Hello,

We equip assembly halls for machine builders, and we need a battery-driven omnidirectional scissor lift AGV. It carries pallets and welded frames between presses and benches, and raises them to working height. An operator walks beside it with a radio remote. We would take about 30 a year.

The load is 1,000 kg, set down in the middle of the deck on a pallet or something larger. The deck should measure at least 2.1 × 1.05 m. Its top must come down to 480 mm or lower and go up to at least 1,450 mm, in 30 seconds or less with the full load. The whole vehicle, with everything that sticks out, must stand in a bay 2.7 m long and 1.5 m wide.

Aisles are tight, so it has to drive forwards, sideways and diagonally, and turn on the spot, at 0.8 m/s or more. There is one ramp of 3%, taken with the deck down. The floor is old concrete, up to 5 mm out under a one-metre straightedge, and every wheel should keep carrying its share. One mezzanine allows 2.5 t for vehicle and load together. Between halls we move the empty vehicle by crane.

It works indoors, in dust, at 5 to 40 °C, and should last an eight-hour shift on one charge. We want a stop button on both long sides, a way to lower the deck by hand from outside when the power has failed, and safe access for work under the empty deck. The lift should meet EN 1570-1.

Our customers pay up to about €45,000 for such a vehicle. How and where you have it made is up to you.

Kind regards

---

**What the numbers ask for**

I estimate the vehicle at 1,200 kg, so it weighs 2,200 kg loaded, or 21.6 kN on the floor. For an uneven floor I add half to each wheel's even share. The lift raises the payload, a deck of about 195 kg and, on average, half of a 295 kg scissor: 1,340 kg, or 13.2 kN.

**Driving sideways under a low deck**

Steered drive wheels are the first candidate. A 200 mm wheel under a chassis 270 mm high leaves 70 mm for steering bearing, gear and motor, and the wheels must swivel before each change of direction. Mecanum wheels need no steering, so I take them, 254 mm across.

Four would carry 5.4 kN each, or 8.1 kN on a bad floor. With the contact at a roller's end, one needle bearing then sees 8.9 kN against its static rating of 14 kN. Eight wheels halve that to 4.4 kN.

Each wheel has eight rollers at 45°, between two milled aluminium discs. Their TPU treads are 8 mm thick in the middle and about 6 mm at the ends.

**Keeping eight wheels on old concrete**

Eight wheels fixed to a stiff frame would leave some in the air. Springs would let the deck sink as the load comes on. So each pair sits on a rocker, a 20 mm plate pivoting midway between axles 300 mm apart. Its ±3° lets the two wheels differ by 16 mm in height.

The rocker pin is 45 mm across and turns in two lined bushes. With 8.1 kN acting as far as 160 mm outboard of the outer bush, and 1.4 kN sideways at the treads when both wheels pull at peak torque, it bends at 165 MPa, against a yield of about 650 MPa for quenched and tempered 42CrMo4. The corner at its collar is still drawn sharp: it needs a radius that fits the bush's 1 mm bevel, and a fatigue sum.

**Torque at the wheel**

On the ramp, 3% slope and an assumed 5% rolling resistance need 1.7 kN. Over eight wheels of 127 mm radius that is 27 N m each. A 400 W servo motor gives 1.27 N m; through 40:1, and after losses, about 45 N m remains. At 3,000 rpm the wheel turns at 75 rpm, which is 1.0 m/s. The 1.5 N m motor brake holds 60 N m at the wheel.

The end wheels have straight reducers, whose motors reach into the end boxes. Beside the well the scissor needs that space, so the inner wheels have right-angle reducers. The bearing housing reaches into the hollow wheel and puts the outer tapered bearing in the wheel's middle plane.

**One scissor stage, folded into the well**

Two stages would allow shorter arms, but they stack at least one more 140 mm arm on the lowered height of 423 mm, and 563 mm is too high. One stage with 1,760 mm between end pins just fits the well. From 6.5° to 53° it lifts the deck top from 423 to 1,630 mm.

The rear ends are pinned. The front ends roll on flat tracks, with iron shoes hooked round the track edges against drift and lift-off.

**Getting off the rest**

Electric screws would each need a gearbox and a brake, and would have to run together. The price decides for two plain cylinders on one stock 48 V power pack.

At full height the deck rises 5.2 mm per millimetre of rod, so each cylinder pushes 13.2 × 5.2 / 2 = 34 kN. On a 70 mm bore that is 8.9 MPa. I allow 10.6 MPa with friction and set the relief valve at 11.5 MPa.

With the rod eye fixed to the inner frame, the ratio would be worst at the bottom, 5.4, just where standing friction is added. So the rods push on kick levers. Over the first 42 mm of stroke the levers' rollers press on a wear plate in the floor and the deck rises 53 mm, a ratio of 1.3. Then the levers lie against the centre tube and act as a fixed eye.

Just after that change, each cylinder pushes 11 kN square to its outer arm, 641 mm from the centre pivot. Ignoring the floor roller's relief, this is 7.1 kN m. The 25 × 140 mm section, less its 44 mm bore, has a modulus of 79 cm³, so it sees 90 MPa, against a yield of 345 MPa.

**Making thirty a year**

Thirty vehicles don't pay for castings or press tools. Chassis, scissor and deck are mainly cut S355 plate, sawn bar and tube, welded in jigs. The 2.4 m chassis doesn't go onto a mill: the rocker seats are drilled in line in the jig and honed. Arms are drilled and honed in line with their mates after welding. The cabinet hoods are folded sheet with powder coat.

The roller tread is the exception. At 64 a vehicle, 1,920 a year, it earns a mould. The cores are turned from thick tube, and the wheel discs are turned and milled.

**Bought parts, cables and hoses**

Motors, reducers, bearings, seals, power pack, battery, drives and controls are bought. All eight motors are alike.

Drives and switchgear sit on an aluminium backplate in the near cabinet; the battery is in the far one. Two floor tubes carry cables across the well. Motor looms run along the side beams and have slack at the rockers. Hoses cross above the floor tubes and loop on the floor, so that they follow the cylinders. Each cylinder has its own hose-burst valve.

**Assembly and service**

The chassis is welded and painted first, then fitted with electrics, power pack and hoods. The rocker pins go in from outside and are secured from the well; each rocker, complete with drives and wheels, is then screwed to its pin from outside. The inner frame follows, then the outer frame over it, the centre shaft, levers, cylinders and deck. Hoses and cables go in before the covers that hide them.

The control panels stand on their own feet, so a hood comes off with no wire on it. The battery slides out on its tray. A hinged strut in the well props the empty deck; it engages only in the top 65 mm of travel.

**Check against the brief**

- Payload 1,000 kg: met by calculation for arms, rocker pins, needle bearings and cylinder thrust, centred loads only; deck, kick levers, tapered bearings, other pins, welds and the rocker pins' fatigue are still to be worked out, and a load test follows. Raised, the deck reaches 1,011 mm ahead of its front rollers, so an off-centre load is not allowed. Someone may still set one down there, so deck, arms, pivot lugs and shoes must be worked out and tested for half the payload on either half of the deck, and strengthened where they fall short.
- Deck: met, 2,400 × 1,200 mm.
- Bay: met, 2,428 mm over the lamps and 1,356 mm over the hoist rings.
- Deck height: met, 423 and 1,630 mm.
- Lifting time: 297 mm of stroke at 11.9 mm/s (5.5 L/min into two bores) takes 25 s; met by calculation, to be timed under load.
- All directions, 0.8 m/s: met forwards and sideways, with 1.0 m/s at rated motor speed, and in turning, with 0.85 m/s at the corners. Missed diagonally: only half the wheels turn there, and 1.0 m/s at their treads moves the vehicle at 0.7 m/s. Reducers of 32:1 must replace those of 40:1: 0.7 × 40/32 = 0.88 m/s, which leaves something for slip and flattened treads, with 45 × 32/40 = 36 N m left for the ramp's 27.
- Ramp: met by calculation, 27 of 45 N m, or of 36 N m with the 32:1 reducers.
- Wheel contact: met within each pair. Four rockers under one frame still rely on the frame's twist to share load between corners; to be tested.
- Total mass: met, 2,200 kg by estimate; to be weighed.
- Crane: met with a spreader beam, which keeps the slings off the deck; the four M20 hoist rings are rated at 2 t each.
- Shift: 450 W mean, itself an estimate, for 8 h takes 3.6 of 5.1 kWh; to be tested.
- Dust and 5 to 40 °C: to be tested. Foam tape seals the cabinets and lip seals the wheel bearings; the drives' heat has to leave through the backplate and the well wall.
- Stops, hand lowering: met, with a stop button on each side and a pull knob on the far panel.
- Access: not yet safe. The strut bears the empty lift with a thrust of about 3.7 kN, which puts 16 MPa of shear on its 12 mm screw. But its eye lies 435 mm in from the deck's front edge, and nobody may reach under an unpropped deck, so a long hook must come with the vehicle.
- Radio remote: receiver and antenna are in the model; the hand transmitter has to be added.
- EN 1570-1: missed. The arms pass each other at 5 mm, and the deck has neither trip bar nor skirt. A finger-safe gap would have to come from the 25 mm between outer arm and wall, or the 27 mm between inner arm and cylinder pins. Hold-to-run control and a halt 300 mm above the rest reduce the risk but don't replace the gaps. A bellows from deck to chassis must close off the scissor, yet unhook from the chassis so that the strut can be reached, and a trip bar all round the deck's edge must stop the lowering; room for the folded bellows has still to be found.
- Price: not costed, so the €45,000 is unproven; parts and labour must be added up before release. Cut plate, sawn tube, one stock power pack, identical motors and a single mould serve it.

The model that follows has none of these changes yet. Bellows, trip bar, reducers, the strut's hook, the hand transmitter, the open strength sums, the proof for off-centre loads and the costing all hold up its release.

design.py (build123d, millimetres) builds the pieces and their assembly, and ends with product, the parts list, where each made piece names the folder of its shop programs. Its other words: bodies: what moves as one, the first standing still; joins: how the copies of a body hold; joints: a tree, each at 0 in the pose drawn; flexible: thin and springy; stops: copies that meet at the end of a range; loops: pins that close a linkage; couples: gears, screws, belts and cables; followers: pushed along until they touch; rolls: how it runs on the floor; cables: drawn only; order: each copy with the way it comes from, and how far; show: about six seconds of the product at work; along: threaded on before the wire is fixed; carries: the load of its use; yearly: how many are made in a year; spec: the ratings, loads, sizes and flows of such a product; drives: what moves each axis; tools: tool points with their payload. Part 1 of 4:

FILE: design.py
"""Omnidirectional scissor-lift AGV: eight Mecanum wheels on four rockers, one hydraulic scissor stage, 1,000 kg."""
import math

from build123d import *


# ---- Chassis. x runs along it, the front is -x; sizes in x and y count from its middle, in z from the floor.
LENGTH, WIDTH, TOP_Z = 2400, 1200, 270
END_T, END_Z = 10, 30
INSIDE_X = LENGTH / 2 - END_T
FLOOR_Z, FLOOR_T = 40, 6
WELL_Y, WALL_T = 345, 8
WALL_Y = WELL_Y + WALL_T
BEAM_Y, STRIP_T = 455, 6
UNDER_Z = TOP_Z - STRIP_T
SIDE_Y = 590
BULKHEAD_X = 940
COVER_X, COVER_GAP = 920, 1
HAND_HOLE_D, HAND_HOLE_X, HAND_HOLE_Y = 45, 1060, 230
LEDGE_W, LEDGE_T = 30, 10
LEDGE_XS = (BULKHEAD_X + WALL_T + LEDGE_W / 2, INSIDE_X - LEDGE_W / 2)
COVER_SCREW_Y = 310
LAMP_Y, LAMP_Z = 315, 220
CABINET_X = 505
OUTRIGGER_X, OUTRIGGER_LIP_X, OUTRIGGER_Z, OUTRIGGER_T, FACE_T = 615, 645, 135, 6, 20
HOIST_X, HOIST_Z, HOIST_THREAD = 598, 212, 20
SOUNDER_X, SOUNDER_Z = 530, 242
DUCT_XS, DUCT = (280, 400), (60, 50, 4)  # floor tubes: width, height, wall
PAD_L, PAD_T, PAD_TOP_Z, PAD_GAP = 120, 20, 50, 2
PAD_X = DUCT_XS[0] - (DUCT[0] + PAD_L) / 2
RAIL_W, RAIL_H, BED_T, TRACK_W, TRACK_T, TRACK_L = 25, 30, 12, 40, 10, 830
TRACK_X = TRACK_L / 2 - BULKHEAD_X
REST_X, REST_L, REST_W = 630, 40, 45
CABLE_HOLE_D, CABLE_Y, CABLE_Z = 40, 400, 235
WELL_HOLE_XS, WELL_HOLE_Z = (-80, 465), 68
WINDOW, WINDOW_Z = (96, 190, 20), 155  # the end drives and their cables pass the walls here
DRAIN_D, DRAIN_XS = 20, (-1070, -600, 0, 340, 850, 1070)

# ---- Mecanum wheel
WHEEL_D, WHEEL_W, TRACK = 254, 130, 1050
AXLE_Z = WHEEL_D / 2
ROLLERS, ROLLER_SLANT, ROLLER_D, ROLLER_END_D, ROLLER_L = 8, 45, 56, 37.3, 130  # each takes the load before the last lets go
RIGHT_HAND, LEFT_HAND = 1, -1
ROLLER_PITCH_R = (WHEEL_D - ROLLER_D) / 2
CORE_D, CORE_END_D, CORE_BORE = 40, 25, 18
CORE_GROOVES, CORE_GROOVE_W = ((30, 45), (27, 54)), 3  # they key the tread's ends: diameter, place from the middle
ROLLER_BEARING, CUP_SEAT_L = (15, 21, 20), 20.5  # HK 1520-2RS, 14 kN static: bore, outside, width
ROLLER_WASHER, ROLLER_PLAY = (16, 30, 1.5), 0.3  # ISO 6525 thrust washer, and the play at each
LUG_FROM, LUG_T, LUG_HOLE_D, LUG_RECESS_D = ROLLER_L / 2 + ROLLER_WASHER[2] + ROLLER_PLAY, 10, 8.1, 40
ROLLER_SCREW, AXLE_L, AXLE_TAP = (8, 20), 2 * LUG_FROM - ROLLER_PLAY, 24
FAST_SEAT, FREE_SEAT = 12, 9.5  # one shoulder screw clamps the axle to its lug, the other bottoms in the axle and floats
DISC_D, DISC_BORE, DISC_INNER_Z = 240, 106, 36
DISH_Z, DISH_D, DISH_MOUTH_D = 51, 140, 164
POCKETS = ((58, 48), (49, LUG_FROM))  # room for a roller: diameter, reach from its middle
NOTCH_D, NOTCH_R, NOTCH_ANGLE = 50, 116, 6
DRUM_D, DRUM_PLAY, DRUM_L, DRUM_BOSS_D, DRUM_PCD, DRUM_SCREWS, DRUM_TAP = 138, 0.15, 78, 104, 122, 4, 16
DOWEL_D, DOWEL_L, DOWEL_SEAT, REAM_STOCK = 6, 16, 9, 0.2  # ISO 2338
HUB_PLATE_D, HUB_PLATE_T, HUB_PCD, HUB_SCREWS = 102, 5, 62, 6

# ---- Wheel drive, along the axle from the rocker's outer face
ROCKER_X, PAIR_PITCH, ROCKER_T, ROCKER_END_R = 900, 300, 20, 58
ROCKER_TOP, ROCKER_TOP_X, BUFFER_X, BUFFER_D, BUFFER_H = 108, 88, 70, 20, 25
ROCKER_SWING, BUFFER_TAP, ROCKER_TAP = 3, 14, 36
BLOCK_L, BLOCK_W, BLOCK_H, BLOCK_Z = 80, 70, 140, 80
ROCKER_PIN_D, ROCKER_SPIGOT_D, ROCKER_COLLAR_D, ROCKER_PLAY = 45, 30, 78, 0.5
ROCKER_BUSH_D, ROCKER_BUSH_L, BUSH_FLANGE_D, BUSH_FLANGE_T = 50, 26, 58, 2.5  # ISO 3547 flanged bush
ROCKER_COLLAR_T = BEAM_Y - ROCKER_T - WALL_Y - BLOCK_W - BUSH_FLANGE_T
ROCKER_WASHER_D, ROCKER_WASHER_T = 44, 12  # bears the 120 kN of an M16 screw
WHEEL_MID = TRACK / 2 - BEAM_Y
HOUSING_D, HOUSING_L, HOUSING_LAND_D, HOUSING_PCD, HOUSING_TAP = 102, 92, 49, 86, 18
WHEEL_BEARING = (30, 55, 17)  # 32006: bore, outside, width
CUP_W, LAND_FROM, LAND_TO = 13, 41, 63
SEAL = (48, 62, 8)  # DIN 3760 lip seal
SHAFT_FROM, FLANGE_FROM, FLANGE_TO, FLANGE_D, PILOT_D, PILOT_L, SHAFT_TAP = 13, 94, 106, 78, 30, 12, 26
END_WASHER_D, END_WASHER_T = 60, 5
REDUCER_D, REDUCER_NOSE, REDUCER_FLANGE_T, REDUCER_RATIO = 70, 12, 10, 40
OUTPUT_D, OUTPUT_L, OUTPUT_KEY_W, OUTPUT_KEYWAY_TO, OUTPUT_KEYWAY_L = 16, 28, 5, 10.3, 24  # DIN 6885 for a 16 mm shaft
STRAIGHT_FACE, BEVEL_Z, ANGLE_FACE = -95, -63, 75
MOTOR_W, MOTOR_L, MOTOR_SPIGOT_D, MOTOR_PCD, MOTOR_SHAFT_D, MOTOR_SHAFT_L = 60, 145, 50, 70, 14, 30  # 60 mm servo flange
MOTOR_PLUG, MOTOR_PLUGS = (14, 12, 24), ((12, -90), (-12, -120))  # power with brake, encoder: across and along the motor

# ---- Scissor
ARM_HALF, ARM_DEPTH, ARM_T, ARM_END_R, ARM_TAPER_X = 880, 140, 25, 50, 790
ARM_ANGLE, CLOSED_ANGLE, KICK_ANGLE, OPEN_ANGLE = 52.5, 6.5, 8.3, 53
FOOT_X, FOOT_Z = 870, 130
INNER_Y, OUTER_Y = 265, 295
PIN_D, PIN_BUSH_D, CENTRE_D, CENTRE_BUSH_D = 30, 34, 40, 44
RUNNING, SLIP, PRESS, END_PLAY = 0.04, 0.02, 0.04, 0.3  # fits, taken off or added to the shaft
SEAT_GRIP, CORE_GRIP, JOURNAL_GRIP = 0.025, 0.02, 0.015  # cup seats N7, needle bearing seats N6, journals m5
LUG_SEAT_D = PIN_D + 0.3  # lugs are bored first, and welded on one mandrel
CAP_D, CAP_T = 80, 14
CENTRE_BUSH_L, BUSH_PROUD = 30, 3.5  # the inner arm's bush stands out, and carries shim and thrust washer
THRUST_D, THRUST_T, CENTRE_SHIM = 68, 3, (45, 55, 1.5)  # the shim ring is picked, 0.5 to 2.5 thick, to suit the welded frames
TOP_TUBE, TOP_TUBE_AT = (65, 5), 735
FOOT_TUBE, FOOT_TUBE_AT = (90, 10), (-705, 12)
CENTRE_TUBE = (90, 15)
VENT_D = 5
PIVOT_LUG_T, PIVOT_LUG_R, PIVOT_LUG_EDGE, PIVOT_GAP = 12, 45, 55, 1
PIVOT_LUG_H, PIVOT_LUG_FOOT = FOOT_Z - FLOOR_Z, BULKHEAD_X - FOOT_X
KEEPER_L, KEEPER_W, KEEPER_T, KEEPER_PITCH, KEEPER_BITE, PIN_PROUD = 60, 25, 6, 36, 5, 14
ARM_ROLLER_D, ARM_ROLLER_W = 100, 30
SHOE_L, SHOE_T, SHOE_LIP, SHOE_BITE, SHOE_PLAY, GAUGE_PLAY = 50, 18, 12, 8, 1.5, 2.5  # play for a track as welded
FLARE_L, FLARE_ANGLE = 6, 20  # the mouths of the shoe's groove
STUB_COLLAR_D, STUB_COLLAR_T = 44, 3
CLIP_GROOVE_D, CLIP_GROOVE_W, CLIP_T, CLIP_END = 28.6, 1.6, 1.5, 6  # DIN 471 for a 30 mm shaft
STUB_GRIP = SHOE_T + ARM_ROLLER_W
FLOOR_STUB_Y, DECK_STUB_Y = OUTER_Y - STUB_COLLAR_T, INNER_Y + ARM_T + STUB_COLLAR_T
TRACK_OFFSET = SHOE_T - SHOE_BITE + TRACK_W / 2  # from a stub's collar to the middle of its track
FLOOR_TRACK_Y = FLOOR_STUB_Y - TRACK_OFFSET
RAIL_Y = FLOOR_TRACK_Y - (TRACK_W - RAIL_W) / 2
BED_W = WELL_Y - RAIL_Y - RAIL_W / 2
ENCODER_AT, ENCODER_PITCH, ENCODER_SIZE = 770, 56, (44, 40, 24)

# ---- Kick levers: places along and square to the inner arm, the pivot from the centre, the others from the pivot
KICK_PIVOT, KICK_EYE, KICK_ROLLER, KICK_HORN, KICK_BACK = (31, -125), (-196, 215), (183, -17), (-46, 209), (-82, 82)
CHEEK_T, CHEEK_GAP, EYE_W, EYE_R = 15, 52, 50, 32
KICK_PIN_D, KICK_BUSH_D, KICK_LUG_R, KICK_ROLLER_D, SPACER_D = 50, 55, 38, 70, 40
KICK_RING_R, KICK_RING_BORE, WELD_BEVEL = 60, CENTRE_TUBE[0] + 0.3, 8
FORK_W, SHIM_T = CHEEK_GAP + 2 * CHEEK_T, 1  # the shim ring is picked to suit the welded fork
CLEVIS_GRIP = FORK_W + SHIM_T

# ---- Cylinders, along the axis from the base pin
CYLINDER_Y, BASE_PIN = 190, (-641, -43)
BARREL_D, BORE_D, ROD_D, STROKE = 90, 70, 45, 300
WORKING_BAR, RELIEF_BAR, PROOF_BAR = 106, 115, 160  # working: the rated load at full height, with friction
BASE_FROM, BASE_T, BASE_R, LOBE_R, EYE_NECK = 60, 29, 48, 16, 52
PISTON_L, SPIGOT_L, GLAND_T, GLAND_D, GLAND_PCD, GLAND_SCREWS = 26, 11, 20, 96, 80, 6
LEAD_IN, LEAD_IN_L = 1, 4  # for the seals, on bore and rod, to ISO 5597
BARREL_FROM, BARREL_L = BASE_FROM + BASE_T, PISTON_L + STROKE + 2 * SPIGOT_L
ROD_L, ROD_SOCKET, ROD_TAP, EYE_SHOULDER, EYE_THREAD, EYE_TAP = 338, 4, 30, 34, 24, 32
BARREL_TAP, GLAND_SINK, PISTON_SINK = 16, (11, 7), (20, 13)  # counterbores: diameter, depth
PIPE_Y, PIPE_D, PIPE_WALL, PIPE_BEND_R = 88, 10, 1.5, 24
LEAK_PORT_D, LEAK_PORT_Z = 3, BARREL_L - SPIGOT_L - 0.5  # beyond the travel of the piston's rings
PIPE_SEAT_D, PIPE_SEAT_L, PIPE_GUIDE_D = 10.1, 6, 10.5
VALVE_Y, PASSAGE_D, PORT_D, SPOT_FACE = 64, 11, 9, (26, 1)
G_QUARTER, G_QUARTER_PITCH = 13.16, 1.337  # ISO 228 G1/4

# ---- Service strut: it lies on the well's floor, and swings over onto the foot tube for work under the empty deck
STRUT_X, STRUT_Z, STRUT_T, STRUT_R, STRUT_GAP, STRUT_LUG_FOOT = -480, 65, 12, 22, 13.4, 40
STRUT_L, HORN_R, STRUT_LIP, STRUT_EYE, STRUT_EYE_D = 450, 8, (321, 52, 5), (285, 22), 30
SADDLE = (370, FLOOR_Z - STRUT_Z + 2 * HORN_R + FOOT_TUBE[0] / 2)
STRUT_SCREW, STRUT_HOLE_D, STRUT_WASHER = (12, 40), 12.4, (13, 24, 2.5)

# ---- Deck, from its pivot
SKIN_T = 4
EDGE_TUBE = (40, 90, 3)
DECK_BEAM, DECK_BEAM_Y = (50, 90, 3), 355
RIB, RIB_XS = (50, 30, 3), (-965, 0, 320, 640, 965)
FLAT_RIB, FLAT_RIB_XS = (50, 15), (-640, -320)  # the shoes pass under these
BEARER = (40, 30, 4)
BEARER_L = RIB_XS[1] - RIB_XS[0] - RIB[0]

# ---- Cabinets: x to the right as one faces each, z from the floor
SHEET_T, BEND_R, CORNER_GAP = 2, 2, 0.3
TAPE_W, HOOD_TAPE_T, HOOD_GAP, DOOR_TAPE_T, DOOR_GAP = 10, 5, 3.7, 3, 2  # foam tapes, and the gaps that squeeze them
HOOD_X, HOOD_TOP_Z, HOOD_LAP = CABINET_X - HOOD_GAP, UNDER_Z - HOOD_GAP, 15  # the hood's top runs in under the top strip
HOOD_CLIP_XS, HOOD_CLIP_T, HOOD_CLIP_W = (-390, -130, 130, 390), 12, 8
SILL_W, SILL_T, SILL_Y, SILL_TAP = 40, 10, SIDE_Y - SHEET_T, 11
SILL_Z, WING_Y = FLOOR_Z + SILL_T, SILL_Y - HOOD_GAP
HOOD_SCREWS = [(x, FLOOR_Z + SILL_T / 2) for x in (-450, -150, 150, 450)]
DOOR_X, DOOR_Z, DOOR_W, DOOR_H, DOOR_LAP = 83, 155, 200, 180, 12
FAR_DOOR_X = -205  # before the battery's plugs
LATCH_X, LATCH_W, LATCH_H, LATCH_PITCH, LATCH_GRIP = 22, 22, 94, 116, 2 * SHEET_T + DOOR_GAP
HINGE_X, HINGE_DEPTH, HINGE_PITCH, DOOR_SWING = DOOR_X + DOOR_W / 2 + 12, 9, 120, 90
PANEL, FAR_PANEL = (358, 236), (-414, 124)  # the hood's window: middle, width
PANEL_Z, PANEL_H, PANEL_RIM, PANEL_LAP = 157, 174, 18, 11
PANEL_FOOT_Y, GASKET_SQUEEZE = 564, 0.4
PANEL_Y = SILL_Y - 2 * SHEET_T + GASKET_SQUEEZE
COLLAR_D, COLLAR_T = 60, 1
BUTTON_HOLE_D, BUTTON_THREAD, GAUGE_HOLE_D, GAUGE_THREAD = 22.5, 22, 52.5, 52  # IEC 60947-5-1 panel holes, 52 mm gauges
CONTROLS = {"Amber button": (270, 200), "Green button": (310, 200), "Red button": (350, 200), "Stop button": (274, 104), "Mode switch": (332, 142),
            "Key switch": (420, 152)}
GAUGES = {"Battery meter": (422, 208), "Isolator": (402, 105)}
FAR_CONTROLS = {"Stop button": (-390, 104), "Antenna": (-379, 200), "Lowering knob": (-452, 104)}
FAR_GAUGES = {"Charging socket": (-440, 200)}

# ---- Electrics and power pack
BACKPLATE_L, BACKPLATE_Z, BACKPLATE_H, BACKPLATE_T = 970, 177, 164, 6
BACKPLATE_SCREWS = [(x, z) for x in (-474, 0, 474) for z in (106, 240)]
DRIVE_XS, DRIVE_SIZE, DRIVE_PITCH = (-430, -360, -290, -220), (50, 128, 120), 144
DIN_X, DIN_L, DIN_PITCH = -55, 270, 250
MODULES = {"Controller": (-130, 100, 90, 75), "Radio receiver": (-52, 45, 90, 70), "Safety relay": (-12, 23, 100, 115),
           "Converter": (26, 40, 124, 113), "Control fuse": (60, 18, 80, 82)}  # x, width, height, depth
BOARD_X, BOARD_Z, BOARD_L, BOARD_W, BOARD_T, BOARD_HOLES, STANDOFF_H = 140, 195, 110, 70, 2, (100, 60), 10
BOARD_OUTPUTS, BOARD_PITCH, BOARD_ROW = ("front lamps", "sounder", "rear lamps", "pump", "valve"), 17, 27
BOARD_PLUGS = {name: ((k - 2) * BOARD_PITCH, BOARD_ROW) for k,
               name in enumerate(BOARD_OUTPUTS)} | {"24 V": (-2 * BOARD_PITCH, -BOARD_ROW), "inputs": (0, -BOARD_ROW)}
CONTACTOR_XS, CONTACTOR_Z, CONTACTOR_PITCH = (300, 390), 212, 68
FUSE_X, FUSE_Z, BUSBAR_X, BUSBAR_Z, PUMP_FUSE_X, PUMP_FUSE_Z, HOLDER_PITCH = 385, 135, 230, 135, 300, 167, 100
HOLDERS = {"Main fuse": (FUSE_X, FUSE_Z), "Bus block": (BUSBAR_X, BUSBAR_Z), "Pump fuse": (PUMP_FUSE_X, PUMP_FUSE_Z)}
PRECHARGE, PRECHARGE_X, PRECHARGE_Z, PRECHARGE_PITCH = (40, 30, 40), 138, 128, 42
BATTERY, BATTERY_X, BATTERY_Y, TRAY_H = (680, 180, 166), -140, 446, 15
MAT_T, MAT_SQUEEZE = 4, 0.6
RUNNER_W, RUNNER_XS = 20, (-280, -90, 90, 280)  # the tray slides out on these, level with the sill
BATTERY_Z = SILL_Z + SHEET_T + MAT_T - MAT_SQUEEZE
STRAP_XS, STRAP_W, STRAP_TAB = (BATTERY_X - 210, BATTERY_X + 210), 30, 28
PACK_X, PACK_FEET, PACK_FOOT, MOUNT_D, MOUNT_H, MOUNT_TAP = 600, (216, 44), (236, 70, 10), 25, 15, 7
LEAK_D, HOSE_D, HOSE_Y, HOSE_PITCH, HOSE_BEND_R = 8, 13, 37, 14, 80  # the pressure hose is EN 857 1SC DN 6, which bends to R75
CLAMP_X, CLAMP, CLAMP_PITCH = -300, (30, 136, 19), 116
SENSOR_X, SENSOR_Y, SENSOR_Z = -155, 220, 94  # fully raised: the floor roller's rim trips the switch
SENSOR_D, SENSOR_NOSE, SENSOR_BACK = 18, 20, 35
TAB_X, TAB_Y, TAB_W, TAB_T, SENSOR_GAP = 672, 310, 44, 6, 5  # lowered: the outer arm trips the switch 3 mm over its rest post
BRACKET_T, BRACKET_W, BRACKET_FOOT, BRACKET_H, BRACKET_PITCH, BRACKET_SLOT_Y, BRACKET_SLOT_L = 4, 56, 42, 76, 32, 28, 12

# ---- Fasteners. Cap screws are of class 12.9; rod eyes and rocker buffers go in with thread lock too, dowels with retaining compound.
CLEARANCE = {3: 3.4, 4: 4.5, 5: 5.5, 6: 6.6, 8: 9, 12: 13.5, 16: 17.5}
WIDE_M6 = 7.5
CAP_HEADS = {3: (5.5, 2.5), 4: (7, 3), 5: (8.5, 4), 6: (10, 5), 8: (13, 6), 12: (18, 10), 16: (24, 14)}  # ISO 4762: head, key
SHOULDER_SCREWS = {8: (13, 5.5, 4, 6, 11), 12: (18, 9, 6, 10, 16)}  # ISO 7379: head, its height, key, thread, its length
BUTTON_HEAD = ((0.95, 0), (0.95, 0.1), (0.8, 0.3), (0.45, 0.55), (0, 0.55))  # ISO 7380: radius and height, over the thread
CLINCH = {4: (5.4, 7.9, 2)}  # shank, body, height

SIDES = ENDS = (-1, 1)
ON_BASE = (Align.CENTER, Align.CENTER, Align.MIN)
HANGING = (Align.CENTER, Align.CENTER, Align.MAX)


# ======================================================================== Places

def upright(side, y, t, end=1):
    """For a plate t thick that stands lengthwise, from y outward on that side, with its x toward that end."""
    return Location((0, side * (y + t / 2), 0), (90, 90 - 90 * end, 0)) * Pos(0, 0, -t / 2)


def outward(side, x, y, z):
    """z points out of that side, y up."""
    return Pos(x, side * y, z) * Rot(0, 0, 90 + 90 * side) * Rot(90, 0, 0)


def inward(side, x, y, z):
    return outward(-side, x, -y, z)


def across(way, x):
    """For a plate that stands across the vehicle, with its thickness along way."""
    return Pos(x, 0, 0) * Rot(0, 0, 90 * way) * Rot(90, 0, 0)


def layer(frame, side, y, t):
    """In a frame of the scissor's middle plane: for a piece t thick, from y outward on that side."""
    return frame * Pos(0, 0, -y - t if side > 0 else y)


def facing(frame, side, y, way=1):
    """In such a frame: at y on that side, with z pointing outward (way 1) or inward (-1)."""
    return frame * Pos(0, 0, -side * y) * Rot(0, 90 + 90 * side * way, 0)


def roller_place(hand, k):
    return Rot(0, 0, 360 / ROLLERS * k) * Pos(ROLLER_PITCH_R, 0, 0) * Rot(-hand * ROLLER_SLANT, 0, 0)


def scissor(angle):
    """Frames of the inner arms, the outer arms and the kick levers, and how far the floor has turned these, with the arms at that angle."""
    inner = Location((FOOT_X, 0, FOOT_Z), (90, 0, -angle)) * Pos(-ARM_HALF, 0)
    lever = inner * Pos(*KICK_PIVOT)
    fall = (PAD_TOP_Z + KICK_ROLLER_D / 2 - lever.position.Z) / math.hypot(*KICK_ROLLER)
    kick = max(math.degrees(math.asin(max(fall, -1)) - math.atan2(KICK_ROLLER[1], KICK_ROLLER[0])) + angle, 0)
    return inner, inner * Rot(0, 0, 2 * angle), lever * Rot(0, 0, kick), kick


def cylinder_span(angle):
    """From the base pin to the rod pin."""
    _, outer, lever, _ = scissor(angle)
    return (lever * Pos(*KICK_EYE)).position - (outer * Pos(*BASE_PIN)).position


INNER, OUTER, LEVER, _ = scissor(ARM_ANGLE)
SPAN = cylinder_span(ARM_ANGLE)
DECK_Z = (OUTER * Pos(ARM_HALF, 0)).position.Z
SKIN_Z = DECK_Z + PIVOT_LUG_H
CLOSED_EDGE = (scissor(CLOSED_ANGLE)[1] * Pos(0, -ARM_DEPTH / 2)).position
REST_H, TAB_H = (CLOSED_EDGE.Z + (x - CLOSED_EDGE.X) * math.tan(math.radians(CLOSED_ANGLE)) - FLOOR_Z for x in (REST_X, TAB_X))
TAB = Pos(TAB_X, -TAB_Y, round(FLOOR_Z + TAB_H - SENSOR_GAP - SENSOR_NOSE))
FLIP = Rot(180, 0, 0)


# ======================================================================== Sketches and features

def half_section(points):
    """(radius, z) points, to be revolved about z."""
    with BuildSketch(Plane.XZ) as section:
        with BuildLine():
            Polyline(*points, close=True)
        make_face()
    return section.sketch


def turned(points):
    with BuildPart() as piece:
        revolve(half_section(points), Axis.Z)
    return piece.part


def ring(bore, outside, length):
    with BuildPart() as piece:
        with BuildSketch():
            Circle(outside / 2)
            Circle(bore / 2, mode=Mode.SUBTRACT)
        extrude(amount=length)
    return piece.part


def wrapped(*circles):
    """The outline of tangents and arcs round circles (x, y, radius), anticlockwise; a negative radius is a hollow."""
    pairs = list(zip(circles, circles[1:] + circles[:1]))
    normals = [math.atan2(b[1] - a[1], b[0] - a[0]) - math.acos((a[2] - b[2]) / math.dist(a[:2], b[:2])) for a, b in pairs]

    def on(circle, angle):
        return circle[0] + circle[2] * math.cos(angle), circle[1] + circle[2] * math.sin(angle)

    with BuildSketch() as outline:
        with BuildLine():
            for k, (a, b) in enumerate(pairs):
                sweep_angle = (normals[k] - normals[k - 1]) % math.copysign(math.tau, a[2])
                ThreePointArc(on(a, normals[k - 1]), on(a, normals[k] - sweep_angle / 2), on(a, normals[k]))
                Line(on(a, normals[k]), on(b, normals[k]))
        make_face()
    return outline.sketch


def bolt_circle(pcd, count, start=0):
    return [(pcd / 2 * math.cos(a), pcd / 2 * math.sin(a)) for a in (math.radians(start + 360 * k / count) for k in range(count))]


def corners(length, width, x=0, y=0):
    return [(x + i * length / 2, y + j * width / 2) for i in ENDS for j in SIDES]


PITCH = {3: 0.5, 4: 0.7, 5: 0.8, 6: 1, 8: 1.25, 10: 1.5, 12: 1.75, 16: 2, 20: 2.5, 22: 1.5, 24: 2, G_QUARTER: G_QUARTER_PITCH}


def tap_drill(d, depth):
    """Diameter and full depth of the drilled hole under a blind thread."""
    return round(d - PITCH[d] + 0.01, 1), depth + 2 * PITCH[d]


def blind_hole(d, depth, point=140):
    """A drilled hole with its point, from z = 0 down."""
    return turned([(0, 0), (d / 2, 0), (d / 2, -depth), (0, -depth - d / 2 / math.tan(math.radians(point / 2)))])


def tapped_hole(d, depth):
    """A blind thread and its drilled hole, from z = 0 down."""
    drilled = blind_hole(*tap_drill(d, depth))
    with BuildPart() as hole:
        Cylinder(d / 2, depth, align=HANGING)
        add(drilled)
    return hole.part


def dowel_hole():
    """A reamed seat and its drilled hole, from z = 0 down."""
    drilled = blind_hole(DOWEL_D - REAM_STOCK, DOWEL_SEAT + 2)
    with BuildPart() as hole:
        Cylinder(DOWEL_D / 2, DOWEL_SEAT, align=HANGING)
        add(drilled)
    return hole.part


def box_tube(section, length, mitred=False, vent=True):
    """A rectangular tube along x, about its middle; mitred ends leave its +y side the longer."""
    w, h, wall = section
    with BuildPart() as tube:
        with BuildSketch(Plane.YZ):
            RectangleRounded(w, h, 2 * wall)
            RectangleRounded(w - 2 * wall, h - 2 * wall, wall, mode=Mode.SUBTRACT)
        extrude(amount=length / 2 + w * mitred, both=True)
        if mitred:
            with BuildSketch():
                Polygon((w - length / 2, -w), (length / 2 - w, -w), (length / 2 + w, w), (-length / 2 - w, w), align=None)
            extrude(amount=h, both=True, mode=Mode.INTERSECT)
        if vent:
            Cylinder(VENT_D / 2, h, align=HANGING, mode=Mode.SUBTRACT)
    return tube.part


def round_tube(section, length):
    d, wall = section
    with BuildPart() as tube:
        with BuildSketch():
            Circle(d / 2)
            Circle(d / 2 - wall, mode=Mode.SUBTRACT)
        extrude(amount=length / 2, both=True)
        Cylinder(VENT_D / 2, d, rotation=(90, 0, 0), align=ON_BASE, mode=Mode.SUBTRACT)
    return tube.part


def folded(points, t):
    """The edge of a sheet t thick, folded square at an inside radius t; points lie on its middle line."""
    with BuildSketch() as edge:
        with BuildLine():
            FilletPolyline(*points, radius=1.5 * t)
        trace(line_width=t)
    return edge.sketch


# ======================================================================== Chassis

STRAP_FOOT_Y = BATTERY_Y + BATTERY[1] / 2 + 2 * SHEET_T + 1  # outer face of a strap's leg
STRAP_TOP_Z = BATTERY_Z + BATTERY[2]
STRAP_HOLE = STRAP_TAB - 11
CLAMP_SCREWS = [(CLAMP_X, side * CLAMP_PITCH / 2) for side in SIDES]
FLOOR_TAPS = [*corners(*PACK_FEET, PACK_X), *CLAMP_SCREWS,
              *[(SENSOR_X + end * BRACKET_PITCH / 2, BRACKET_SLOT_Y - SENSOR_Y) for end in ENDS]]


def make_floor_plate():
    with BuildPart() as plate:
        with BuildSketch():
            Rectangle(2 * INSIDE_X, 2 * WALL_Y)
            RectangleRounded(2 * (CABINET_X + OUTRIGGER_T), 2 * WING_Y, 5)
            with Locations((PAD_X - PAD_GAP / 2, 0)):
                RectangleRounded(PAD_L + PAD_GAP, 2 * WELL_Y + PAD_GAP, 3, mode=Mode.SUBTRACT)
            with Locations(*[(x, 0) for x in DRAIN_XS]):
                Circle(DRAIN_D / 2, mode=Mode.SUBTRACT)
            with Locations(*FLOOR_TAPS):
                Circle(6 / 2, mode=Mode.SUBTRACT)
        extrude(amount=FLOOR_T)
    return plate.part


def well_wall(taps, cable_xs=()):
    with BuildPart() as wall:
        with BuildSketch():
            with Locations((0, FLOOR_Z)):
                Rectangle(2 * INSIDE_X, UNDER_Z - FLOOR_Z, align=(Align.CENTER, Align.MIN))
            with Locations(*[(end * (ROCKER_X + PAIR_PITCH / 2), WINDOW_Z) for end in ENDS]):
                RectangleRounded(*WINDOW, mode=Mode.SUBTRACT)
            for x in cable_xs:
                with Locations((x, WELL_HOLE_Z)):
                    Circle(CABLE_HOLE_D / 2, mode=Mode.SUBTRACT)
            with Locations(*[(end * ROCKER_X, AXLE_Z) for end in ENDS]):
                Circle(END_WASHER_D / 2 + 4, mode=Mode.SUBTRACT)
            with Locations(*[(x, FLOOR_Z) for x in DUCT_XS]):
                RectangleRounded(DUCT[0] - 2 * DUCT[2], 2 * (DUCT[1] - DUCT[2]), 5, mode=Mode.SUBTRACT)
            with Locations(*taps):
                Circle(6 / 2, mode=Mode.SUBTRACT)
        extrude(amount=WALL_T)
    return wall.part


def make_near_wall():
    return well_wall(BACKPLATE_SCREWS, WELL_HOLE_XS)


def make_far_wall():
    return well_wall([(x, STRAP_TOP_Z + SHEET_T + STRAP_HOLE) for x in STRAP_XS], WELL_HOLE_XS[1:])


def make_end_plate():
    with BuildPart() as plate:
        with BuildSketch():
            with Locations((0, END_Z)):
                RectangleRounded(WIDTH, TOP_Z - END_Z, 3, align=(Align.CENTER, Align.MIN))
            with Locations(*[(side * LAMP_Y, LAMP_Z) for side in SIDES]):
                Circle(BUTTON_HOLE_D / 2, mode=Mode.SUBTRACT)
        extrude(amount=END_T)
    return plate.part


def make_bulkhead():
    with BuildPart() as plate:
        with BuildSketch():
            with Locations((0, FLOOR_Z)):
                Rectangle(2 * WELL_Y, UNDER_Z - FLOOR_Z, align=(Align.CENTER, Align.MIN))
        extrude(amount=WALL_T)
    return plate.part


def make_top_strip():
    with BuildPart() as strip:
        with BuildSketch() as outline:
            with Locations((0, WELL_Y)):
                Rectangle(2 * INSIDE_X, BEAM_Y - WELL_Y, align=(Align.CENTER, Align.MIN))
            with Locations(*[(end * (CABINET_X + OUTRIGGER_LIP_X) / 2, BEAM_Y) for end in ENDS]):
                Rectangle(OUTRIGGER_LIP_X - CABINET_X, SIDE_Y - BEAM_Y, align=(Align.CENTER, Align.MIN))
            fillet([v for v in outline.vertices() if abs(abs(v.X) - OUTRIGGER_LIP_X) < 1], 5)
        extrude(amount=STRIP_T)
    return strip.part


def make_diaphragm():
    tab_y, face_y = BEAM_Y + 30, SIDE_Y - FACE_T
    with BuildPart() as plate:
        with BuildSketch():
            Polygon((WALL_Y, FLOOR_Z), (tab_y, FLOOR_Z), (tab_y, OUTRIGGER_Z), (face_y, OUTRIGGER_Z), (face_y, UNDER_Z), (WALL_Y, UNDER_Z),
                    align=None)
            with Locations((CABLE_Y, CABLE_Z)):
                Circle(CABLE_HOLE_D / 2, mode=Mode.SUBTRACT)
        extrude(amount=OUTRIGGER_T)
    return plate.part


def make_outrigger_side():
    root_z, knee_y, face_y = 190, BEAM_Y + 5, SIDE_Y - FACE_T
    with BuildPart() as plate:
        with BuildSketch():
            Polygon((WALL_Y, root_z), (knee_y, root_z), (knee_y, OUTRIGGER_Z), (face_y, OUTRIGGER_Z), (face_y, UNDER_Z), (WALL_Y, UNDER_Z),
                    align=None)
            with Locations((CABLE_Y, CABLE_Z)):
                Circle(CABLE_HOLE_D / 2, mode=Mode.SUBTRACT)
            with Locations((520, 246)):
                SlotOverall(76, 18, mode=Mode.SUBTRACT)
        extrude(amount=OUTRIGGER_T)
    return plate.part


def make_outrigger_face(sounder=False):
    with BuildPart() as plate:
        with BuildSketch():
            Polygon((CABINET_X, OUTRIGGER_Z), (OUTRIGGER_X, OUTRIGGER_Z), (OUTRIGGER_X + 20, HOIST_Z), (OUTRIGGER_X + 20, UNDER_Z),
                    (CABINET_X, UNDER_Z), align=None)
            with Locations((HOIST_X, HOIST_Z)):
                Circle(HOIST_THREAD / 2, mode=Mode.SUBTRACT)
            if sounder:
                with Locations((SOUNDER_X, SOUNDER_Z)):
                    Circle(BUTTON_THREAD / 2, mode=Mode.SUBTRACT)
        extrude(amount=FACE_T)
    return plate.part


def make_sounder_face():
    return make_outrigger_face(sounder=True)


def make_rocker_block():
    with BuildPart() as block:
        with BuildSketch():
            with Locations((0, BLOCK_Z - AXLE_Z)):
                Rectangle(BLOCK_L, BLOCK_H, align=(Align.CENTER, Align.MIN))
            Circle(ROCKER_BUSH_D / 2, mode=Mode.SUBTRACT)
        extrude(amount=BLOCK_W)
    return block.part


def make_floor_tube():
    return box_tube(DUCT, 2 * WELL_Y, vent=False)


def make_kick_pad():
    """Let into the floor; it spans from wall to wall under the kick rollers."""
    with BuildPart() as pad:
        with BuildSketch():
            RectangleRounded(PAD_L, 2 * WELL_Y, 5)
        extrude(amount=PAD_T)
    return pad.part


def make_rail_bed():
    """Leads a floor roller's load from the rail into the wall."""
    with BuildPart() as bed:
        Box(TRACK_L, BED_W, BED_T, align=ON_BASE)
    return bed.part


def make_rail():
    with BuildPart() as rail:
        Box(TRACK_L, RAIL_W, RAIL_H)
    return rail.part


def make_track():
    with BuildPart() as track:
        Box(TRACK_L, TRACK_W, TRACK_T)
    return track.part


def make_rest_post():
    with BuildPart() as post:
        Box(REST_L, REST_W, REST_H + REST_L, align=ON_BASE)
        split(bisect_by=Plane(Pos(0, 0, REST_H) * Rot(0, -CLOSED_ANGLE, 0)), keep=Keep.BOTTOM)
    return post.part


def make_switch_tab():
    """Welded into the corner between well wall and rest post."""
    with BuildPart() as tab:
        with BuildSketch():
            with Locations((0, TAB_Y - WELL_Y)):
                RectangleRounded(TAB_W, WELL_Y - OUTER_Y, 3, align=(Align.CENTER, Align.MIN))
            Circle((SENSOR_D + 0.5) / 2, mode=Mode.SUBTRACT)
        extrude(amount=TAB_T)
    return tab.part


def make_ledge():
    with BuildPart() as ledge:
        Box(LEDGE_W, 2 * WELL_Y, LEDGE_T)
        with GridLocations(0, 2 * COVER_SCREW_Y, 1, 2):
            Hole(6 / 2)
    return ledge.part


COVER_SCREWS = [(x, side * COVER_SCREW_Y) for x in LEDGE_XS for side in SIDES]
SINK = 2.24  # ISO 10642: head over thread


def make_end_cover():
    with BuildPart() as cover:
        with BuildSketch():
            with Locations((COVER_X, 0)):
                RectangleRounded(INSIDE_X - COVER_GAP - COVER_X, 2 * (WELL_Y - COVER_GAP), 3, align=(Align.MIN, Align.CENTER))
            with Locations(*[(HAND_HOLE_X, side * HAND_HOLE_Y) for side in SIDES]):
                Circle(HAND_HOLE_D / 2, mode=Mode.SUBTRACT)
        extrude(amount=STRIP_T)
        with Locations(*[(x, y, STRIP_T) for x, y in COVER_SCREWS]):
            CounterSinkHole(CLEARANCE[6] / 2, SINK * 6 / 2, counter_sink_angle=90)
    return cover.part


# ======================================================================== Mecanum wheel

DRUM_HOLES, DRUM_DOWEL = bolt_circle(DRUM_PCD, DRUM_SCREWS, 180 / DRUM_SCREWS), (DRUM_PCD / 2, 0)
HUB_HOLES, HUB_DOWEL = bolt_circle(HUB_PCD, HUB_SCREWS, 180 / HUB_SCREWS), (HUB_PCD / 2, 0)


def disc_blank():
    """Dished outside, with a recess for the drum inside; z = 0 is the wheel's middle."""
    rim, face = DISC_D / 2, WHEEL_W / 2
    return turned([(DISC_BORE / 2, DRUM_L / 2), (DRUM_D / 2, DRUM_L / 2), (DRUM_D / 2, DISC_INNER_Z), (rim, DISC_INNER_Z), (rim, face - 2),
                   (rim - 2, face),
                   (DISH_MOUTH_D / 2, face), (DISH_D / 2, DISH_Z), (DISC_BORE / 2, DISH_Z)])


def wheel_disc(hand):
    """A slanted lug for each roller, and a notch between two lugs; a dowel clocks the lugs to those of the other disc."""
    blank = disc_blank()
    with BuildPart() as disc:
        add(blank)
        with Locations(*DRUM_HOLES):
            Cylinder(CLEARANCE[8] / 2, WHEEL_W, align=ON_BASE, mode=Mode.SUBTRACT)
        with Locations(DRUM_DOWEL):
            Cylinder((DOWEL_D + SLIP) / 2, WHEEL_W, align=ON_BASE, mode=Mode.SUBTRACT)
        with PolarLocations(NOTCH_R, ROLLERS, hand * NOTCH_ANGLE):
            Cylinder(NOTCH_D / 2, WHEEL_W, align=ON_BASE, mode=Mode.SUBTRACT)
        with Locations(*[roller_place(hand, k) for k in range(ROLLERS)]):
            for d, reach in POCKETS:
                Cylinder(d / 2, reach, align=ON_BASE, mode=Mode.SUBTRACT)
            Cylinder(LUG_HOLE_D / 2, AXLE_L, align=ON_BASE, mode=Mode.SUBTRACT)
            with Locations((0, 0, LUG_FROM + LUG_T)):
                Cylinder(LUG_RECESS_D / 2, WHEEL_W / 2, align=ON_BASE, mode=Mode.SUBTRACT)
    return disc.part


def make_right_wheel_disc():
    return wheel_disc(RIGHT_HAND)


def make_left_wheel_disc():
    return wheel_disc(LEFT_HAND)


def make_wheel_drum():
    """Its web is bolted to the shaft's flange."""
    half, floor, web = DRUM_L / 2, FLANGE_FROM - WHEEL_MID, FLANGE_TO - WHEEL_MID
    r, recess, pilot = (DRUM_D - DRUM_PLAY) / 2, FLANGE_D / 2 + 1, PILOT_D / 2
    thread, seat = tapped_hole(8, DRUM_TAP), dowel_hole()
    with BuildPart() as drum:
        revolve(half_section([(DISC_BORE / 2, -half), (r - 1, -half), (r, 1 - half), (r, half - 1), (r - 1, half), (DRUM_BOSS_D / 2, half),
                              (DRUM_BOSS_D / 2, DISH_Z), (pilot, DISH_Z), (pilot, web + 1), (pilot + 1, web), (recess, web), (recess, floor),
                              (DISC_BORE / 2, floor)]), Axis.Z)
        with Locations(*HUB_HOLES):
            Hole(CLEARANCE[8] / 2)
        with Locations(HUB_DOWEL):
            Hole((DOWEL_D + SLIP) / 2)
        with Locations(Pos(0, 0, half), FLIP * Pos(0, 0, half)):
            with Locations(*DRUM_HOLES):
                add(thread, mode=Mode.SUBTRACT)
            with Locations(DRUM_DOWEL):
                add(seat, mode=Mode.SUBTRACT)
    return drum.part


def make_hub_plate():
    with BuildPart() as plate:
        Cylinder(HUB_PLATE_D / 2, HUB_PLATE_T, align=ON_BASE)
        with Locations(*HUB_HOLES):
            Hole(CLEARANCE[8] / 2)
    return plate.part


def barrel_section(middle_d, end_d):
    half = ROLLER_L / 2
    with BuildSketch(Plane.XZ) as section:
        with BuildLine():
            ThreePointArc((end_d / 2, -half), (middle_d / 2, 0), (end_d / 2, half))
            Polyline((end_d / 2, half), (0, half), (0, -half), (end_d / 2, -half))
        make_face()
    return section.sketch


def core_section(grooves=CORE_GROOVES):
    barrel = barrel_section(CORE_D, CORE_END_D)
    with BuildSketch(Plane.XZ) as section:
        add(Plane.XZ.to_local_coords(barrel))
        for d, z in grooves:
            with Locations(*[(d / 2, end * z) for end in ENDS]):
                Rectangle(CORE_D, CORE_GROOVE_W, align=(Align.MIN, Align.CENTER), mode=Mode.SUBTRACT)
    return section.sketch


def make_roller_tread():
    core = core_section()
    with BuildPart() as tread:
        revolve(barrel_section(ROLLER_D, ROLLER_END_D), Axis.Z)
        revolve(core, Axis.Z, mode=Mode.SUBTRACT)
    return tread.part


def make_roller_core(grooves=CORE_GROOVES):
    section = core_section(grooves)
    with BuildPart() as core:
        revolve(section, Axis.Z)
        with Locations(Pos(0, 0, ROLLER_L / 2), FLIP * Pos(0, 0, ROLLER_L / 2)):
            CounterBoreHole(CORE_BORE / 2, (ROLLER_BEARING[1] - CORE_GRIP) / 2, CUP_SEAT_L)
    return core.part


def make_roller_axle():
    """Hardened shafting, h6: the needles run on it."""
    thread = tapped_hole(6, AXLE_TAP)
    with BuildPart() as axle:
        Cylinder(ROLLER_BEARING[0] / 2, AXLE_L)
        chamfer(axle.edges().filter_by(GeomType.CIRCLE), 0.4)
        for turn, seat in ((Location(), FAST_SEAT), (FLIP, FREE_SEAT)):
            with Locations(turn * Pos(0, 0, AXLE_L / 2)):
                add(thread, mode=Mode.SUBTRACT)
                Hole(ROLLER_SCREW[0] / 2, seat)
    return axle.part


# ======================================================================== Wheel drive and rocker

def make_rocker():
    """The straight drive sits at +x, the right-angle drive at -x."""
    half, thread = PAIR_PITCH / 2, tapped_hole(6, BUFFER_TAP)
    with BuildPart() as rocker:
        extrude(wrapped((-half, 0, ROCKER_END_R), (half, 0, ROCKER_END_R), (ROCKER_TOP_X, ROCKER_TOP - 15, 15), (-ROCKER_TOP_X, ROCKER_TOP - 15, 15)),
                ROCKER_T)
        Hole(ROCKER_SPIGOT_D / 2)
        for x, start in ((half, 0), (-half, 45)):
            with Locations((x, 0)):
                Hole(REDUCER_D / 2)
                with PolarLocations(HOUSING_PCD / 2, 4, start):
                    Hole(CLEARANCE[8] / 2)
        with Locations(*[Location((end * BUFFER_X, ROCKER_TOP, ROCKER_T / 2), (-90, 0, 0)) for end in ENDS]):
            add(thread, mode=Mode.SUBTRACT)
    return rocker.part


ROCKER_PIN_FROM, ROCKER_PIN_TO = -(ROCKER_COLLAR_T + 2 * BUSH_FLANGE_T + BLOCK_W + ROCKER_PLAY), ROCKER_T - 2


def make_rocker_pin():
    """z = 0 is the face that the rocker is clamped to."""
    r, spigot, collar = (ROCKER_PIN_D - RUNNING) / 2, (ROCKER_SPIGOT_D - SLIP) / 2, ROCKER_COLLAR_D / 2
    threads = [Pos(0, 0, ROCKER_PIN_TO) * tapped_hole(16, ROCKER_TAP), Pos(0, 0, ROCKER_PIN_FROM) * FLIP * tapped_hole(12, SHAFT_TAP)]
    with BuildPart() as pin:
        revolve(half_section([(0, ROCKER_PIN_FROM), (r - 1, ROCKER_PIN_FROM), (r, ROCKER_PIN_FROM + 1), (r, -ROCKER_COLLAR_T),
                              (collar, -ROCKER_COLLAR_T), (collar, 0), (spigot, 0),
                              (spigot, ROCKER_PIN_TO - 1), (spigot - 1, ROCKER_PIN_TO), (0, ROCKER_PIN_TO)]), Axis.Z)
        add(threads, mode=Mode.SUBTRACT)
    return pin.part


def make_bearing_housing():
    pilot, seat, land, seal, r = REDUCER_D / 2, (WHEEL_BEARING[1] - SEAT_GRIP) / 2, HOUSING_LAND_D / 2, SEAL[1] / 2, HOUSING_D / 2
    seal_z, thread = HOUSING_L - SEAL[2] - 1, tapped_hole(8, HOUSING_TAP)
    with BuildPart() as housing:
        revolve(half_section([(pilot + 1, 0), (r, 0), (r, HOUSING_L - 2), (r - 2, HOUSING_L), (seal + 1, HOUSING_L), (seal, HOUSING_L - 1),
                              (seal, seal_z), (seat + 1, seal_z), (seat, seal_z - 1),
                              (seat, LAND_TO), (land, LAND_TO), (land, LAND_FROM), (seat, LAND_FROM), (seat, LAND_FROM - CUP_W - 1),
                              (seat + 1, LAND_FROM - CUP_W - 2), (pilot, LAND_FROM - CUP_W - 2), (pilot, 1)]), Axis.Z)
        with Locations(FLIP):
            with PolarLocations(HOUSING_PCD / 2, 4):
                add(thread, mode=Mode.SUBTRACT)
    return housing.part


SHOULDER_FROM = LAND_TO + WHEEL_BEARING[2]
NUT_TO = LAND_FROM - WHEEL_BEARING[2]
JOURNAL_FROM = NUT_TO + 2
RELIEF_D, RELIEF_W = 21, 3  # run-out for the slotting tool

def make_wheel_shaft():
    thread, journal, seal = WHEEL_BEARING[0] / 2, (WHEEL_BEARING[0] + JOURNAL_GRIP) / 2, SEAL[0] / 2
    flange, pilot, end = FLANGE_D / 2, (PILOT_D - RUNNING) / 2, FLANGE_TO + PILOT_L
    drilled = Pos(0, 0, SHAFT_FROM) * FLIP * blind_hole(OUTPUT_D - 0.5, OUTPUT_L + 4)
    with BuildPart() as shaft:
        revolve(half_section([(0, SHAFT_FROM), (thread - 1, SHAFT_FROM), (thread, SHAFT_FROM + 1), (thread, JOURNAL_FROM),
                              (journal, JOURNAL_FROM + 1), (journal, SHOULDER_FROM), (seal - 1, SHOULDER_FROM), (seal, SHOULDER_FROM + 2),
                              (seal, FLANGE_FROM), (flange, FLANGE_FROM), (flange, FLANGE_TO - 0.5), (flange - 0.5, FLANGE_TO), (pilot, FLANGE_TO),
                              (pilot, end - 1), (pilot - 1, end), (0, end)]), Axis.Z)
        add(drilled, mode=Mode.SUBTRACT)
        with Locations((0, 0, SHAFT_FROM)):
            Cylinder(OUTPUT_D / 2, OUTPUT_L + 1, align=ON_BASE, mode=Mode.SUBTRACT)
            Box(OUTPUT_KEYWAY_TO, OUTPUT_KEY_W, OUTPUT_KEYWAY_L, align=(Align.MIN, Align.CENTER, Align.MIN), mode=Mode.SUBTRACT)
        with Locations((0, 0, SHAFT_FROM + OUTPUT_KEYWAY_L)):
            Cylinder(RELIEF_D / 2, RELIEF_W, align=ON_BASE, mode=Mode.SUBTRACT)
        for places, d in ((HUB_HOLES, 8), ([HUB_DOWEL], DOWEL_D)):
            with Locations(*[(x, y, FLANGE_TO) for x, y in places]):
                Hole(d / 2)
    return shaft.part


def make_rocker_washer():
    bore, r = CLEARANCE[16] / 2, ROCKER_WASHER_D / 2
    return turned([(bore, 0), (r, 0), (r, ROCKER_WASHER_T - 1), (r - 1, ROCKER_WASHER_T), (bore, ROCKER_WASHER_T)])


def make_end_washer():
    return ring(CLEARANCE[12], END_WASHER_D, END_WASHER_T)


# ======================================================================== Scissor

def arm(taps=()):
    with BuildPart() as plate:
        extrude(wrapped((-ARM_HALF, 0, ARM_END_R), (-ARM_TAPER_X, 0, ARM_DEPTH / 2), (ARM_TAPER_X, 0, ARM_DEPTH / 2),
                        (ARM_HALF, 0, ARM_END_R), (ARM_TAPER_X, 0, ARM_DEPTH / 2), (-ARM_TAPER_X, 0, ARM_DEPTH / 2)), ARM_T)
        Hole(CENTRE_BUSH_D / 2)
        with GridLocations(2 * ARM_HALF, 0, 2, 1):
            Hole(PIN_BUSH_D / 2)
        for at in taps:
            with Locations(at):
                Hole(6 / 2)
    return plate.part


def make_outer_arm():
    return arm()


def make_inner_arm():
    return arm([(ENCODER_AT, side * ENCODER_PITCH / 2) for side in SIDES])


def make_outer_top_tube():
    return round_tube(TOP_TUBE, 2 * OUTER_Y)


def make_inner_top_tube():
    return round_tube(TOP_TUBE, 2 * INNER_Y)


def make_foot_tube():
    return round_tube(FOOT_TUBE, 2 * OUTER_Y)


def make_centre_tube():
    return round_tube(CENTRE_TUBE, 2 * INNER_Y)


def make_cylinder_lug():
    tube = (FOOT_TUBE_AT[0] - BASE_PIN[0], FOOT_TUBE_AT[1] - BASE_PIN[1])
    with BuildPart() as lug:
        extrude(wrapped((0, 0, EYE_R + 2), (*tube, FOOT_TUBE[0] / 2 - 3)), CHEEK_T)
        Hole(LUG_SEAT_D / 2)
        with Locations(tube):
            Hole(FOOT_TUBE[0] / 2)
    return lug.part


KICK_TUBE = (-KICK_PIVOT[0], -KICK_PIVOT[1])


def make_kick_lug():
    """Rings the centre tube. Both bevels are welded full, all round, and stay flush for the lever's cheeks."""
    with BuildPart() as lug:
        extrude(wrapped((0, 0, KICK_LUG_R), (*KICK_TUBE, KICK_RING_R)), EYE_W)
        Hole(KICK_BUSH_D / 2)
        with Locations(KICK_TUBE):
            Hole(KICK_RING_BORE / 2)
        chamfer(lug.edges(Select.LAST).filter_by(GeomType.CIRCLE), WELD_BEVEL)
    return lug.part


def keeper_screws(pin_d):
    """A keeper plate lies on the -y side of its pin."""
    return [(end * KEEPER_PITCH / 2, KEEPER_BITE - pin_d / 2 - KEEPER_W / 2) for end in ENDS]


def make_kick_lever():
    """One cheek. Its throat bears on the centre tube once the roller has left the floor."""
    throat = (*KICK_TUBE, -CENTRE_TUBE[0] / 2)
    with BuildPart() as cheek:
        extrude(wrapped((0, 0, KICK_LUG_R + 6), (*KICK_ROLLER, EYE_R - 2), throat, (*KICK_HORN, EYE_R), (*KICK_EYE, EYE_R), (*KICK_BACK, 62)),
                CHEEK_T)
        Hole(KICK_PIN_D / 2)
        with Locations(KICK_EYE, KICK_ROLLER):
            Hole(PIN_D / 2)
        with Locations(Rot(0, 0, 90)):
            with Locations(*keeper_screws(KICK_PIN_D)):
                Hole(8 / 2)
    return cheek.part


def make_lever_spacer():
    with BuildPart() as spacer:
        Cylinder(SPACER_D / 2, CHEEK_GAP)
    return spacer.part


def make_pivot_lug():
    """Welded along its foot, and up one edge to the bulkhead or the deck's rib."""
    x, foot, edge = PIVOT_LUG_FOOT - 5, 5 - PIVOT_LUG_H, PIVOT_LUG_EDGE - PIVOT_LUG_H
    with BuildPart() as lug:
        extrude(wrapped((-x, foot, 5), (x, foot, 5), (x, edge, 5), (0, 0, PIVOT_LUG_R), (-x, edge, 5)), PIVOT_LUG_T)
        Hole(LUG_SEAT_D / 2)
        with Locations(*keeper_screws(PIN_D)):
            Hole(8 / 2)
    return lug.part


def kept_pin(d, grip):
    """A plain pin with a slot for its keeper plate, which lies on z = 0."""
    with BuildPart() as pin:
        with Locations((0, 0, PIN_PROUD)):
            Cylinder((d - RUNNING) / 2, PIN_PROUD + grip + 2, align=HANGING)
        chamfer(pin.edges().filter_by(GeomType.CIRCLE), 1)
        with Locations((0, KEEPER_BITE - d / 2, 0)):
            Box(d, d, KEEPER_T + END_PLAY, align=(Align.CENTER, Align.MAX, Align.MIN), mode=Mode.SUBTRACT)
    return pin.part


def make_arm_pin():
    return kept_pin(PIN_D, ARM_T + 2 * (PIVOT_GAP + PIVOT_LUG_T))


def make_kick_pin():
    return kept_pin(KICK_PIN_D, FORK_W)


def make_keeper_plate():
    with BuildPart() as plate:
        with BuildSketch():
            RectangleRounded(KEEPER_L, KEEPER_W, 3)
            with GridLocations(KEEPER_PITCH, 0, 2, 1):
                Circle(CLEARANCE[8] / 2, mode=Mode.SUBTRACT)
        extrude(amount=KEEPER_T)
    return plate.part


def clipped_end(grip):
    """The section of a 30 mm journal from z = 0, with a circlip groove past its grip."""
    r, groove, z = (PIN_D - RUNNING) / 2, CLIP_GROOVE_D / 2, grip + END_PLAY
    return [(r, 0), (r, z), (groove, z), (groove, z + CLIP_GROOVE_W), (r, z + CLIP_GROOVE_W), (r, grip + CLIP_END - 1), (r - 1, grip + CLIP_END),
            (0, grip + CLIP_END)]


def make_clevis_pin():
    return turned([(0, -4), (18, -4), (19, -3), (19, 0), *clipped_end(CLEVIS_GRIP)])


def make_roller_stub():
    seat, end = (PIN_BUSH_D + PRESS) / 2, -STUB_COLLAR_T - ARM_T
    return turned([(0, end), (seat - 0.5, end), (seat, end + 1.5), (seat, -STUB_COLLAR_T), (STUB_COLLAR_D / 2, -STUB_COLLAR_T),
                   (STUB_COLLAR_D / 2, 0), *clipped_end(STUB_GRIP)])


SHOE_GROOVE_Y = -(ARM_ROLLER_D + TRACK_T) / 2


def make_guide_shoe():
    """Hooks round the track's edge, so that the roller neither drifts nor lifts."""
    groove = TRACK_T + 2 * SHOE_PLAY
    mouth = groove + 2 * FLARE_L * math.tan(math.radians(FLARE_ANGLE))
    with BuildPart() as shoe:
        with BuildSketch():
            with Locations((0, SHOE_L / 2)):
                Rectangle(SHOE_L, (SHOE_L + ARM_ROLLER_D) / 2 + TRACK_T + SHOE_LIP, align=(Align.CENTER, Align.MAX))
        extrude(amount=SHOE_T)
        Hole(PIN_D / 2)
        with BuildSketch(Plane((0, SHOE_GROOVE_Y, SHOE_T))):
            Rectangle(SHOE_L, groove)
            with PolarLocations((SHOE_L - FLARE_L) / 2, 2):
                Trapezoid(mouth, FLARE_L, 90 - FLARE_ANGLE, rotation=90)
        extrude(amount=-SHOE_BITE - GAUGE_PLAY, mode=Mode.SUBTRACT)
    return shoe.part


def plain_roller(d, width):
    bore, r = PIN_BUSH_D / 2, d / 2
    return turned([(bore, 0), (r - 1, 0), (r, 1), (r, width - 1), (r - 1, width), (bore + 1, width), (bore, width - 1)])


def make_arm_roller():
    return plain_roller(ARM_ROLLER_D, ARM_ROLLER_W)


def make_kick_roller():
    return plain_roller(KICK_ROLLER_D, EYE_W)


CENTRE_HALF, CENTRE_TIP_D = OUTER_Y + ARM_T + 1.5, CENTRE_D - 1


def make_centre_shaft():
    thread = tapped_hole(12, SHAFT_TAP)
    r, tip, full = (CENTRE_D - RUNNING) / 2, CENTRE_TIP_D / 2, CENTRE_HALF - LEAD_IN_L
    with BuildPart() as shaft:
        revolve(half_section([(0, -CENTRE_HALF), (tip, -CENTRE_HALF), (r, -full), (r, full), (tip, CENTRE_HALF), (0, CENTRE_HALF)]), Axis.Z)
        with Locations(Pos(0, 0, CENTRE_HALF), FLIP * Pos(0, 0, CENTRE_HALF)):
            add(thread, mode=Mode.SUBTRACT)
    return shaft.part


def make_centre_cap():
    with BuildPart() as cap:
        Cylinder(CAP_D / 2, CAP_T, align=ON_BASE)
        chamfer(cap.edges().sort_by(Axis.Z)[-1], 2)
        with Locations((0, 0, CAP_T)):
            CounterSinkHole(CLEARANCE[12] / 2, SINK * 12 / 2, counter_sink_angle=90)
    return cap.part


def make_thrust_washer():
    """Pressed onto the end of the inner arm's bush; its bevel leads the outer arm on."""
    bore, r = (CENTRE_BUSH_D - 2 * PRESS) / 2, THRUST_D / 2
    return turned([(bore, 0), (r, 0), (r, THRUST_T / 2), (r - THRUST_T, THRUST_T), (bore, THRUST_T)])


def make_service_strut():
    horn = (STRUT_L - HORN_R, FLOOR_Z - STRUT_Z + HORN_R, HORN_R)
    with BuildPart() as strut:
        extrude(wrapped((0, 0, STRUT_R), horn, (*SADDLE, -FOOT_TUBE[0] / 2), STRUT_LIP), STRUT_T)
        Hole(STRUT_HOLE_D / 2)
        with Locations(STRUT_EYE):
            Hole(STRUT_EYE_D / 2)
    return strut.part


def make_strut_lug():
    with BuildPart() as lug:
        extrude(wrapped(*[(end * (STRUT_LUG_FOOT - 3), FLOOR_Z - STRUT_Z + 3, 3) for end in ENDS], (0, 0, STRUT_R)), STRUT_T)
        Hole(STRUT_HOLE_D / 2)
    return lug.part


# ======================================================================== Cylinder

def make_base_eye():
    with BuildPart() as eye:
        with BuildSketch():
            Circle(EYE_R)
            Rectangle(EYE_NECK, BASE_FROM, align=(Align.CENTER, Align.MIN))
            Circle(PIN_BUSH_D / 2, mode=Mode.SUBTRACT)
        extrude(amount=EYE_W)
    return eye.part


PISTON_SEAL, PISTON_SEAL_Z, SEAL_SQUEEZE = (60, BORE_D, 8), 3, 0.7  # ISO 5597 groove
ROD_SEAL, ROD_SEAL_Z = (ROD_D, 53, 6.3), 3  # ISO 5597 groove
GUIDE_RING, GUIDE_RING_Z = (65, BORE_D, 9.7), 13.5  # ISO 10766 groove
ROD_O_RING, BARREL_O_RING, CORD_D = 15, 66, 2.5  # under the rod's end, and on the spigots of base and gland
O_RING_DEPTH, O_RING_W, O_RING_Z = 1.9, 3.3, 6.5  # ISO 3601 groove, and its middle from the barrel's end
WIPER = (ROD_D, 55, 7)  # ISO 6195 type B seat
PASSAGE_Z, PASSAGE_L, PORT_DEPTH = 18, BASE_R + VALVE_Y - 3, 12


def barrel_spigot(way):
    """The outside of a spigot with its O-ring groove, from the shoulder at z = 0 that way."""
    r, groove, near, far = (BORE_D - RUNNING) / 2, BORE_D / 2 - O_RING_DEPTH, O_RING_Z - O_RING_W / 2, O_RING_Z + O_RING_W / 2
    return [(x, way * z) for x, z in ((r, 0), (r, near), (groove, near), (groove, far), (r, far), (r, SPIGOT_L - 1), (r - 1, SPIGOT_L))]


def base_outline():
    return wrapped((0, 0, BASE_R), (0, PIPE_Y, LOBE_R))
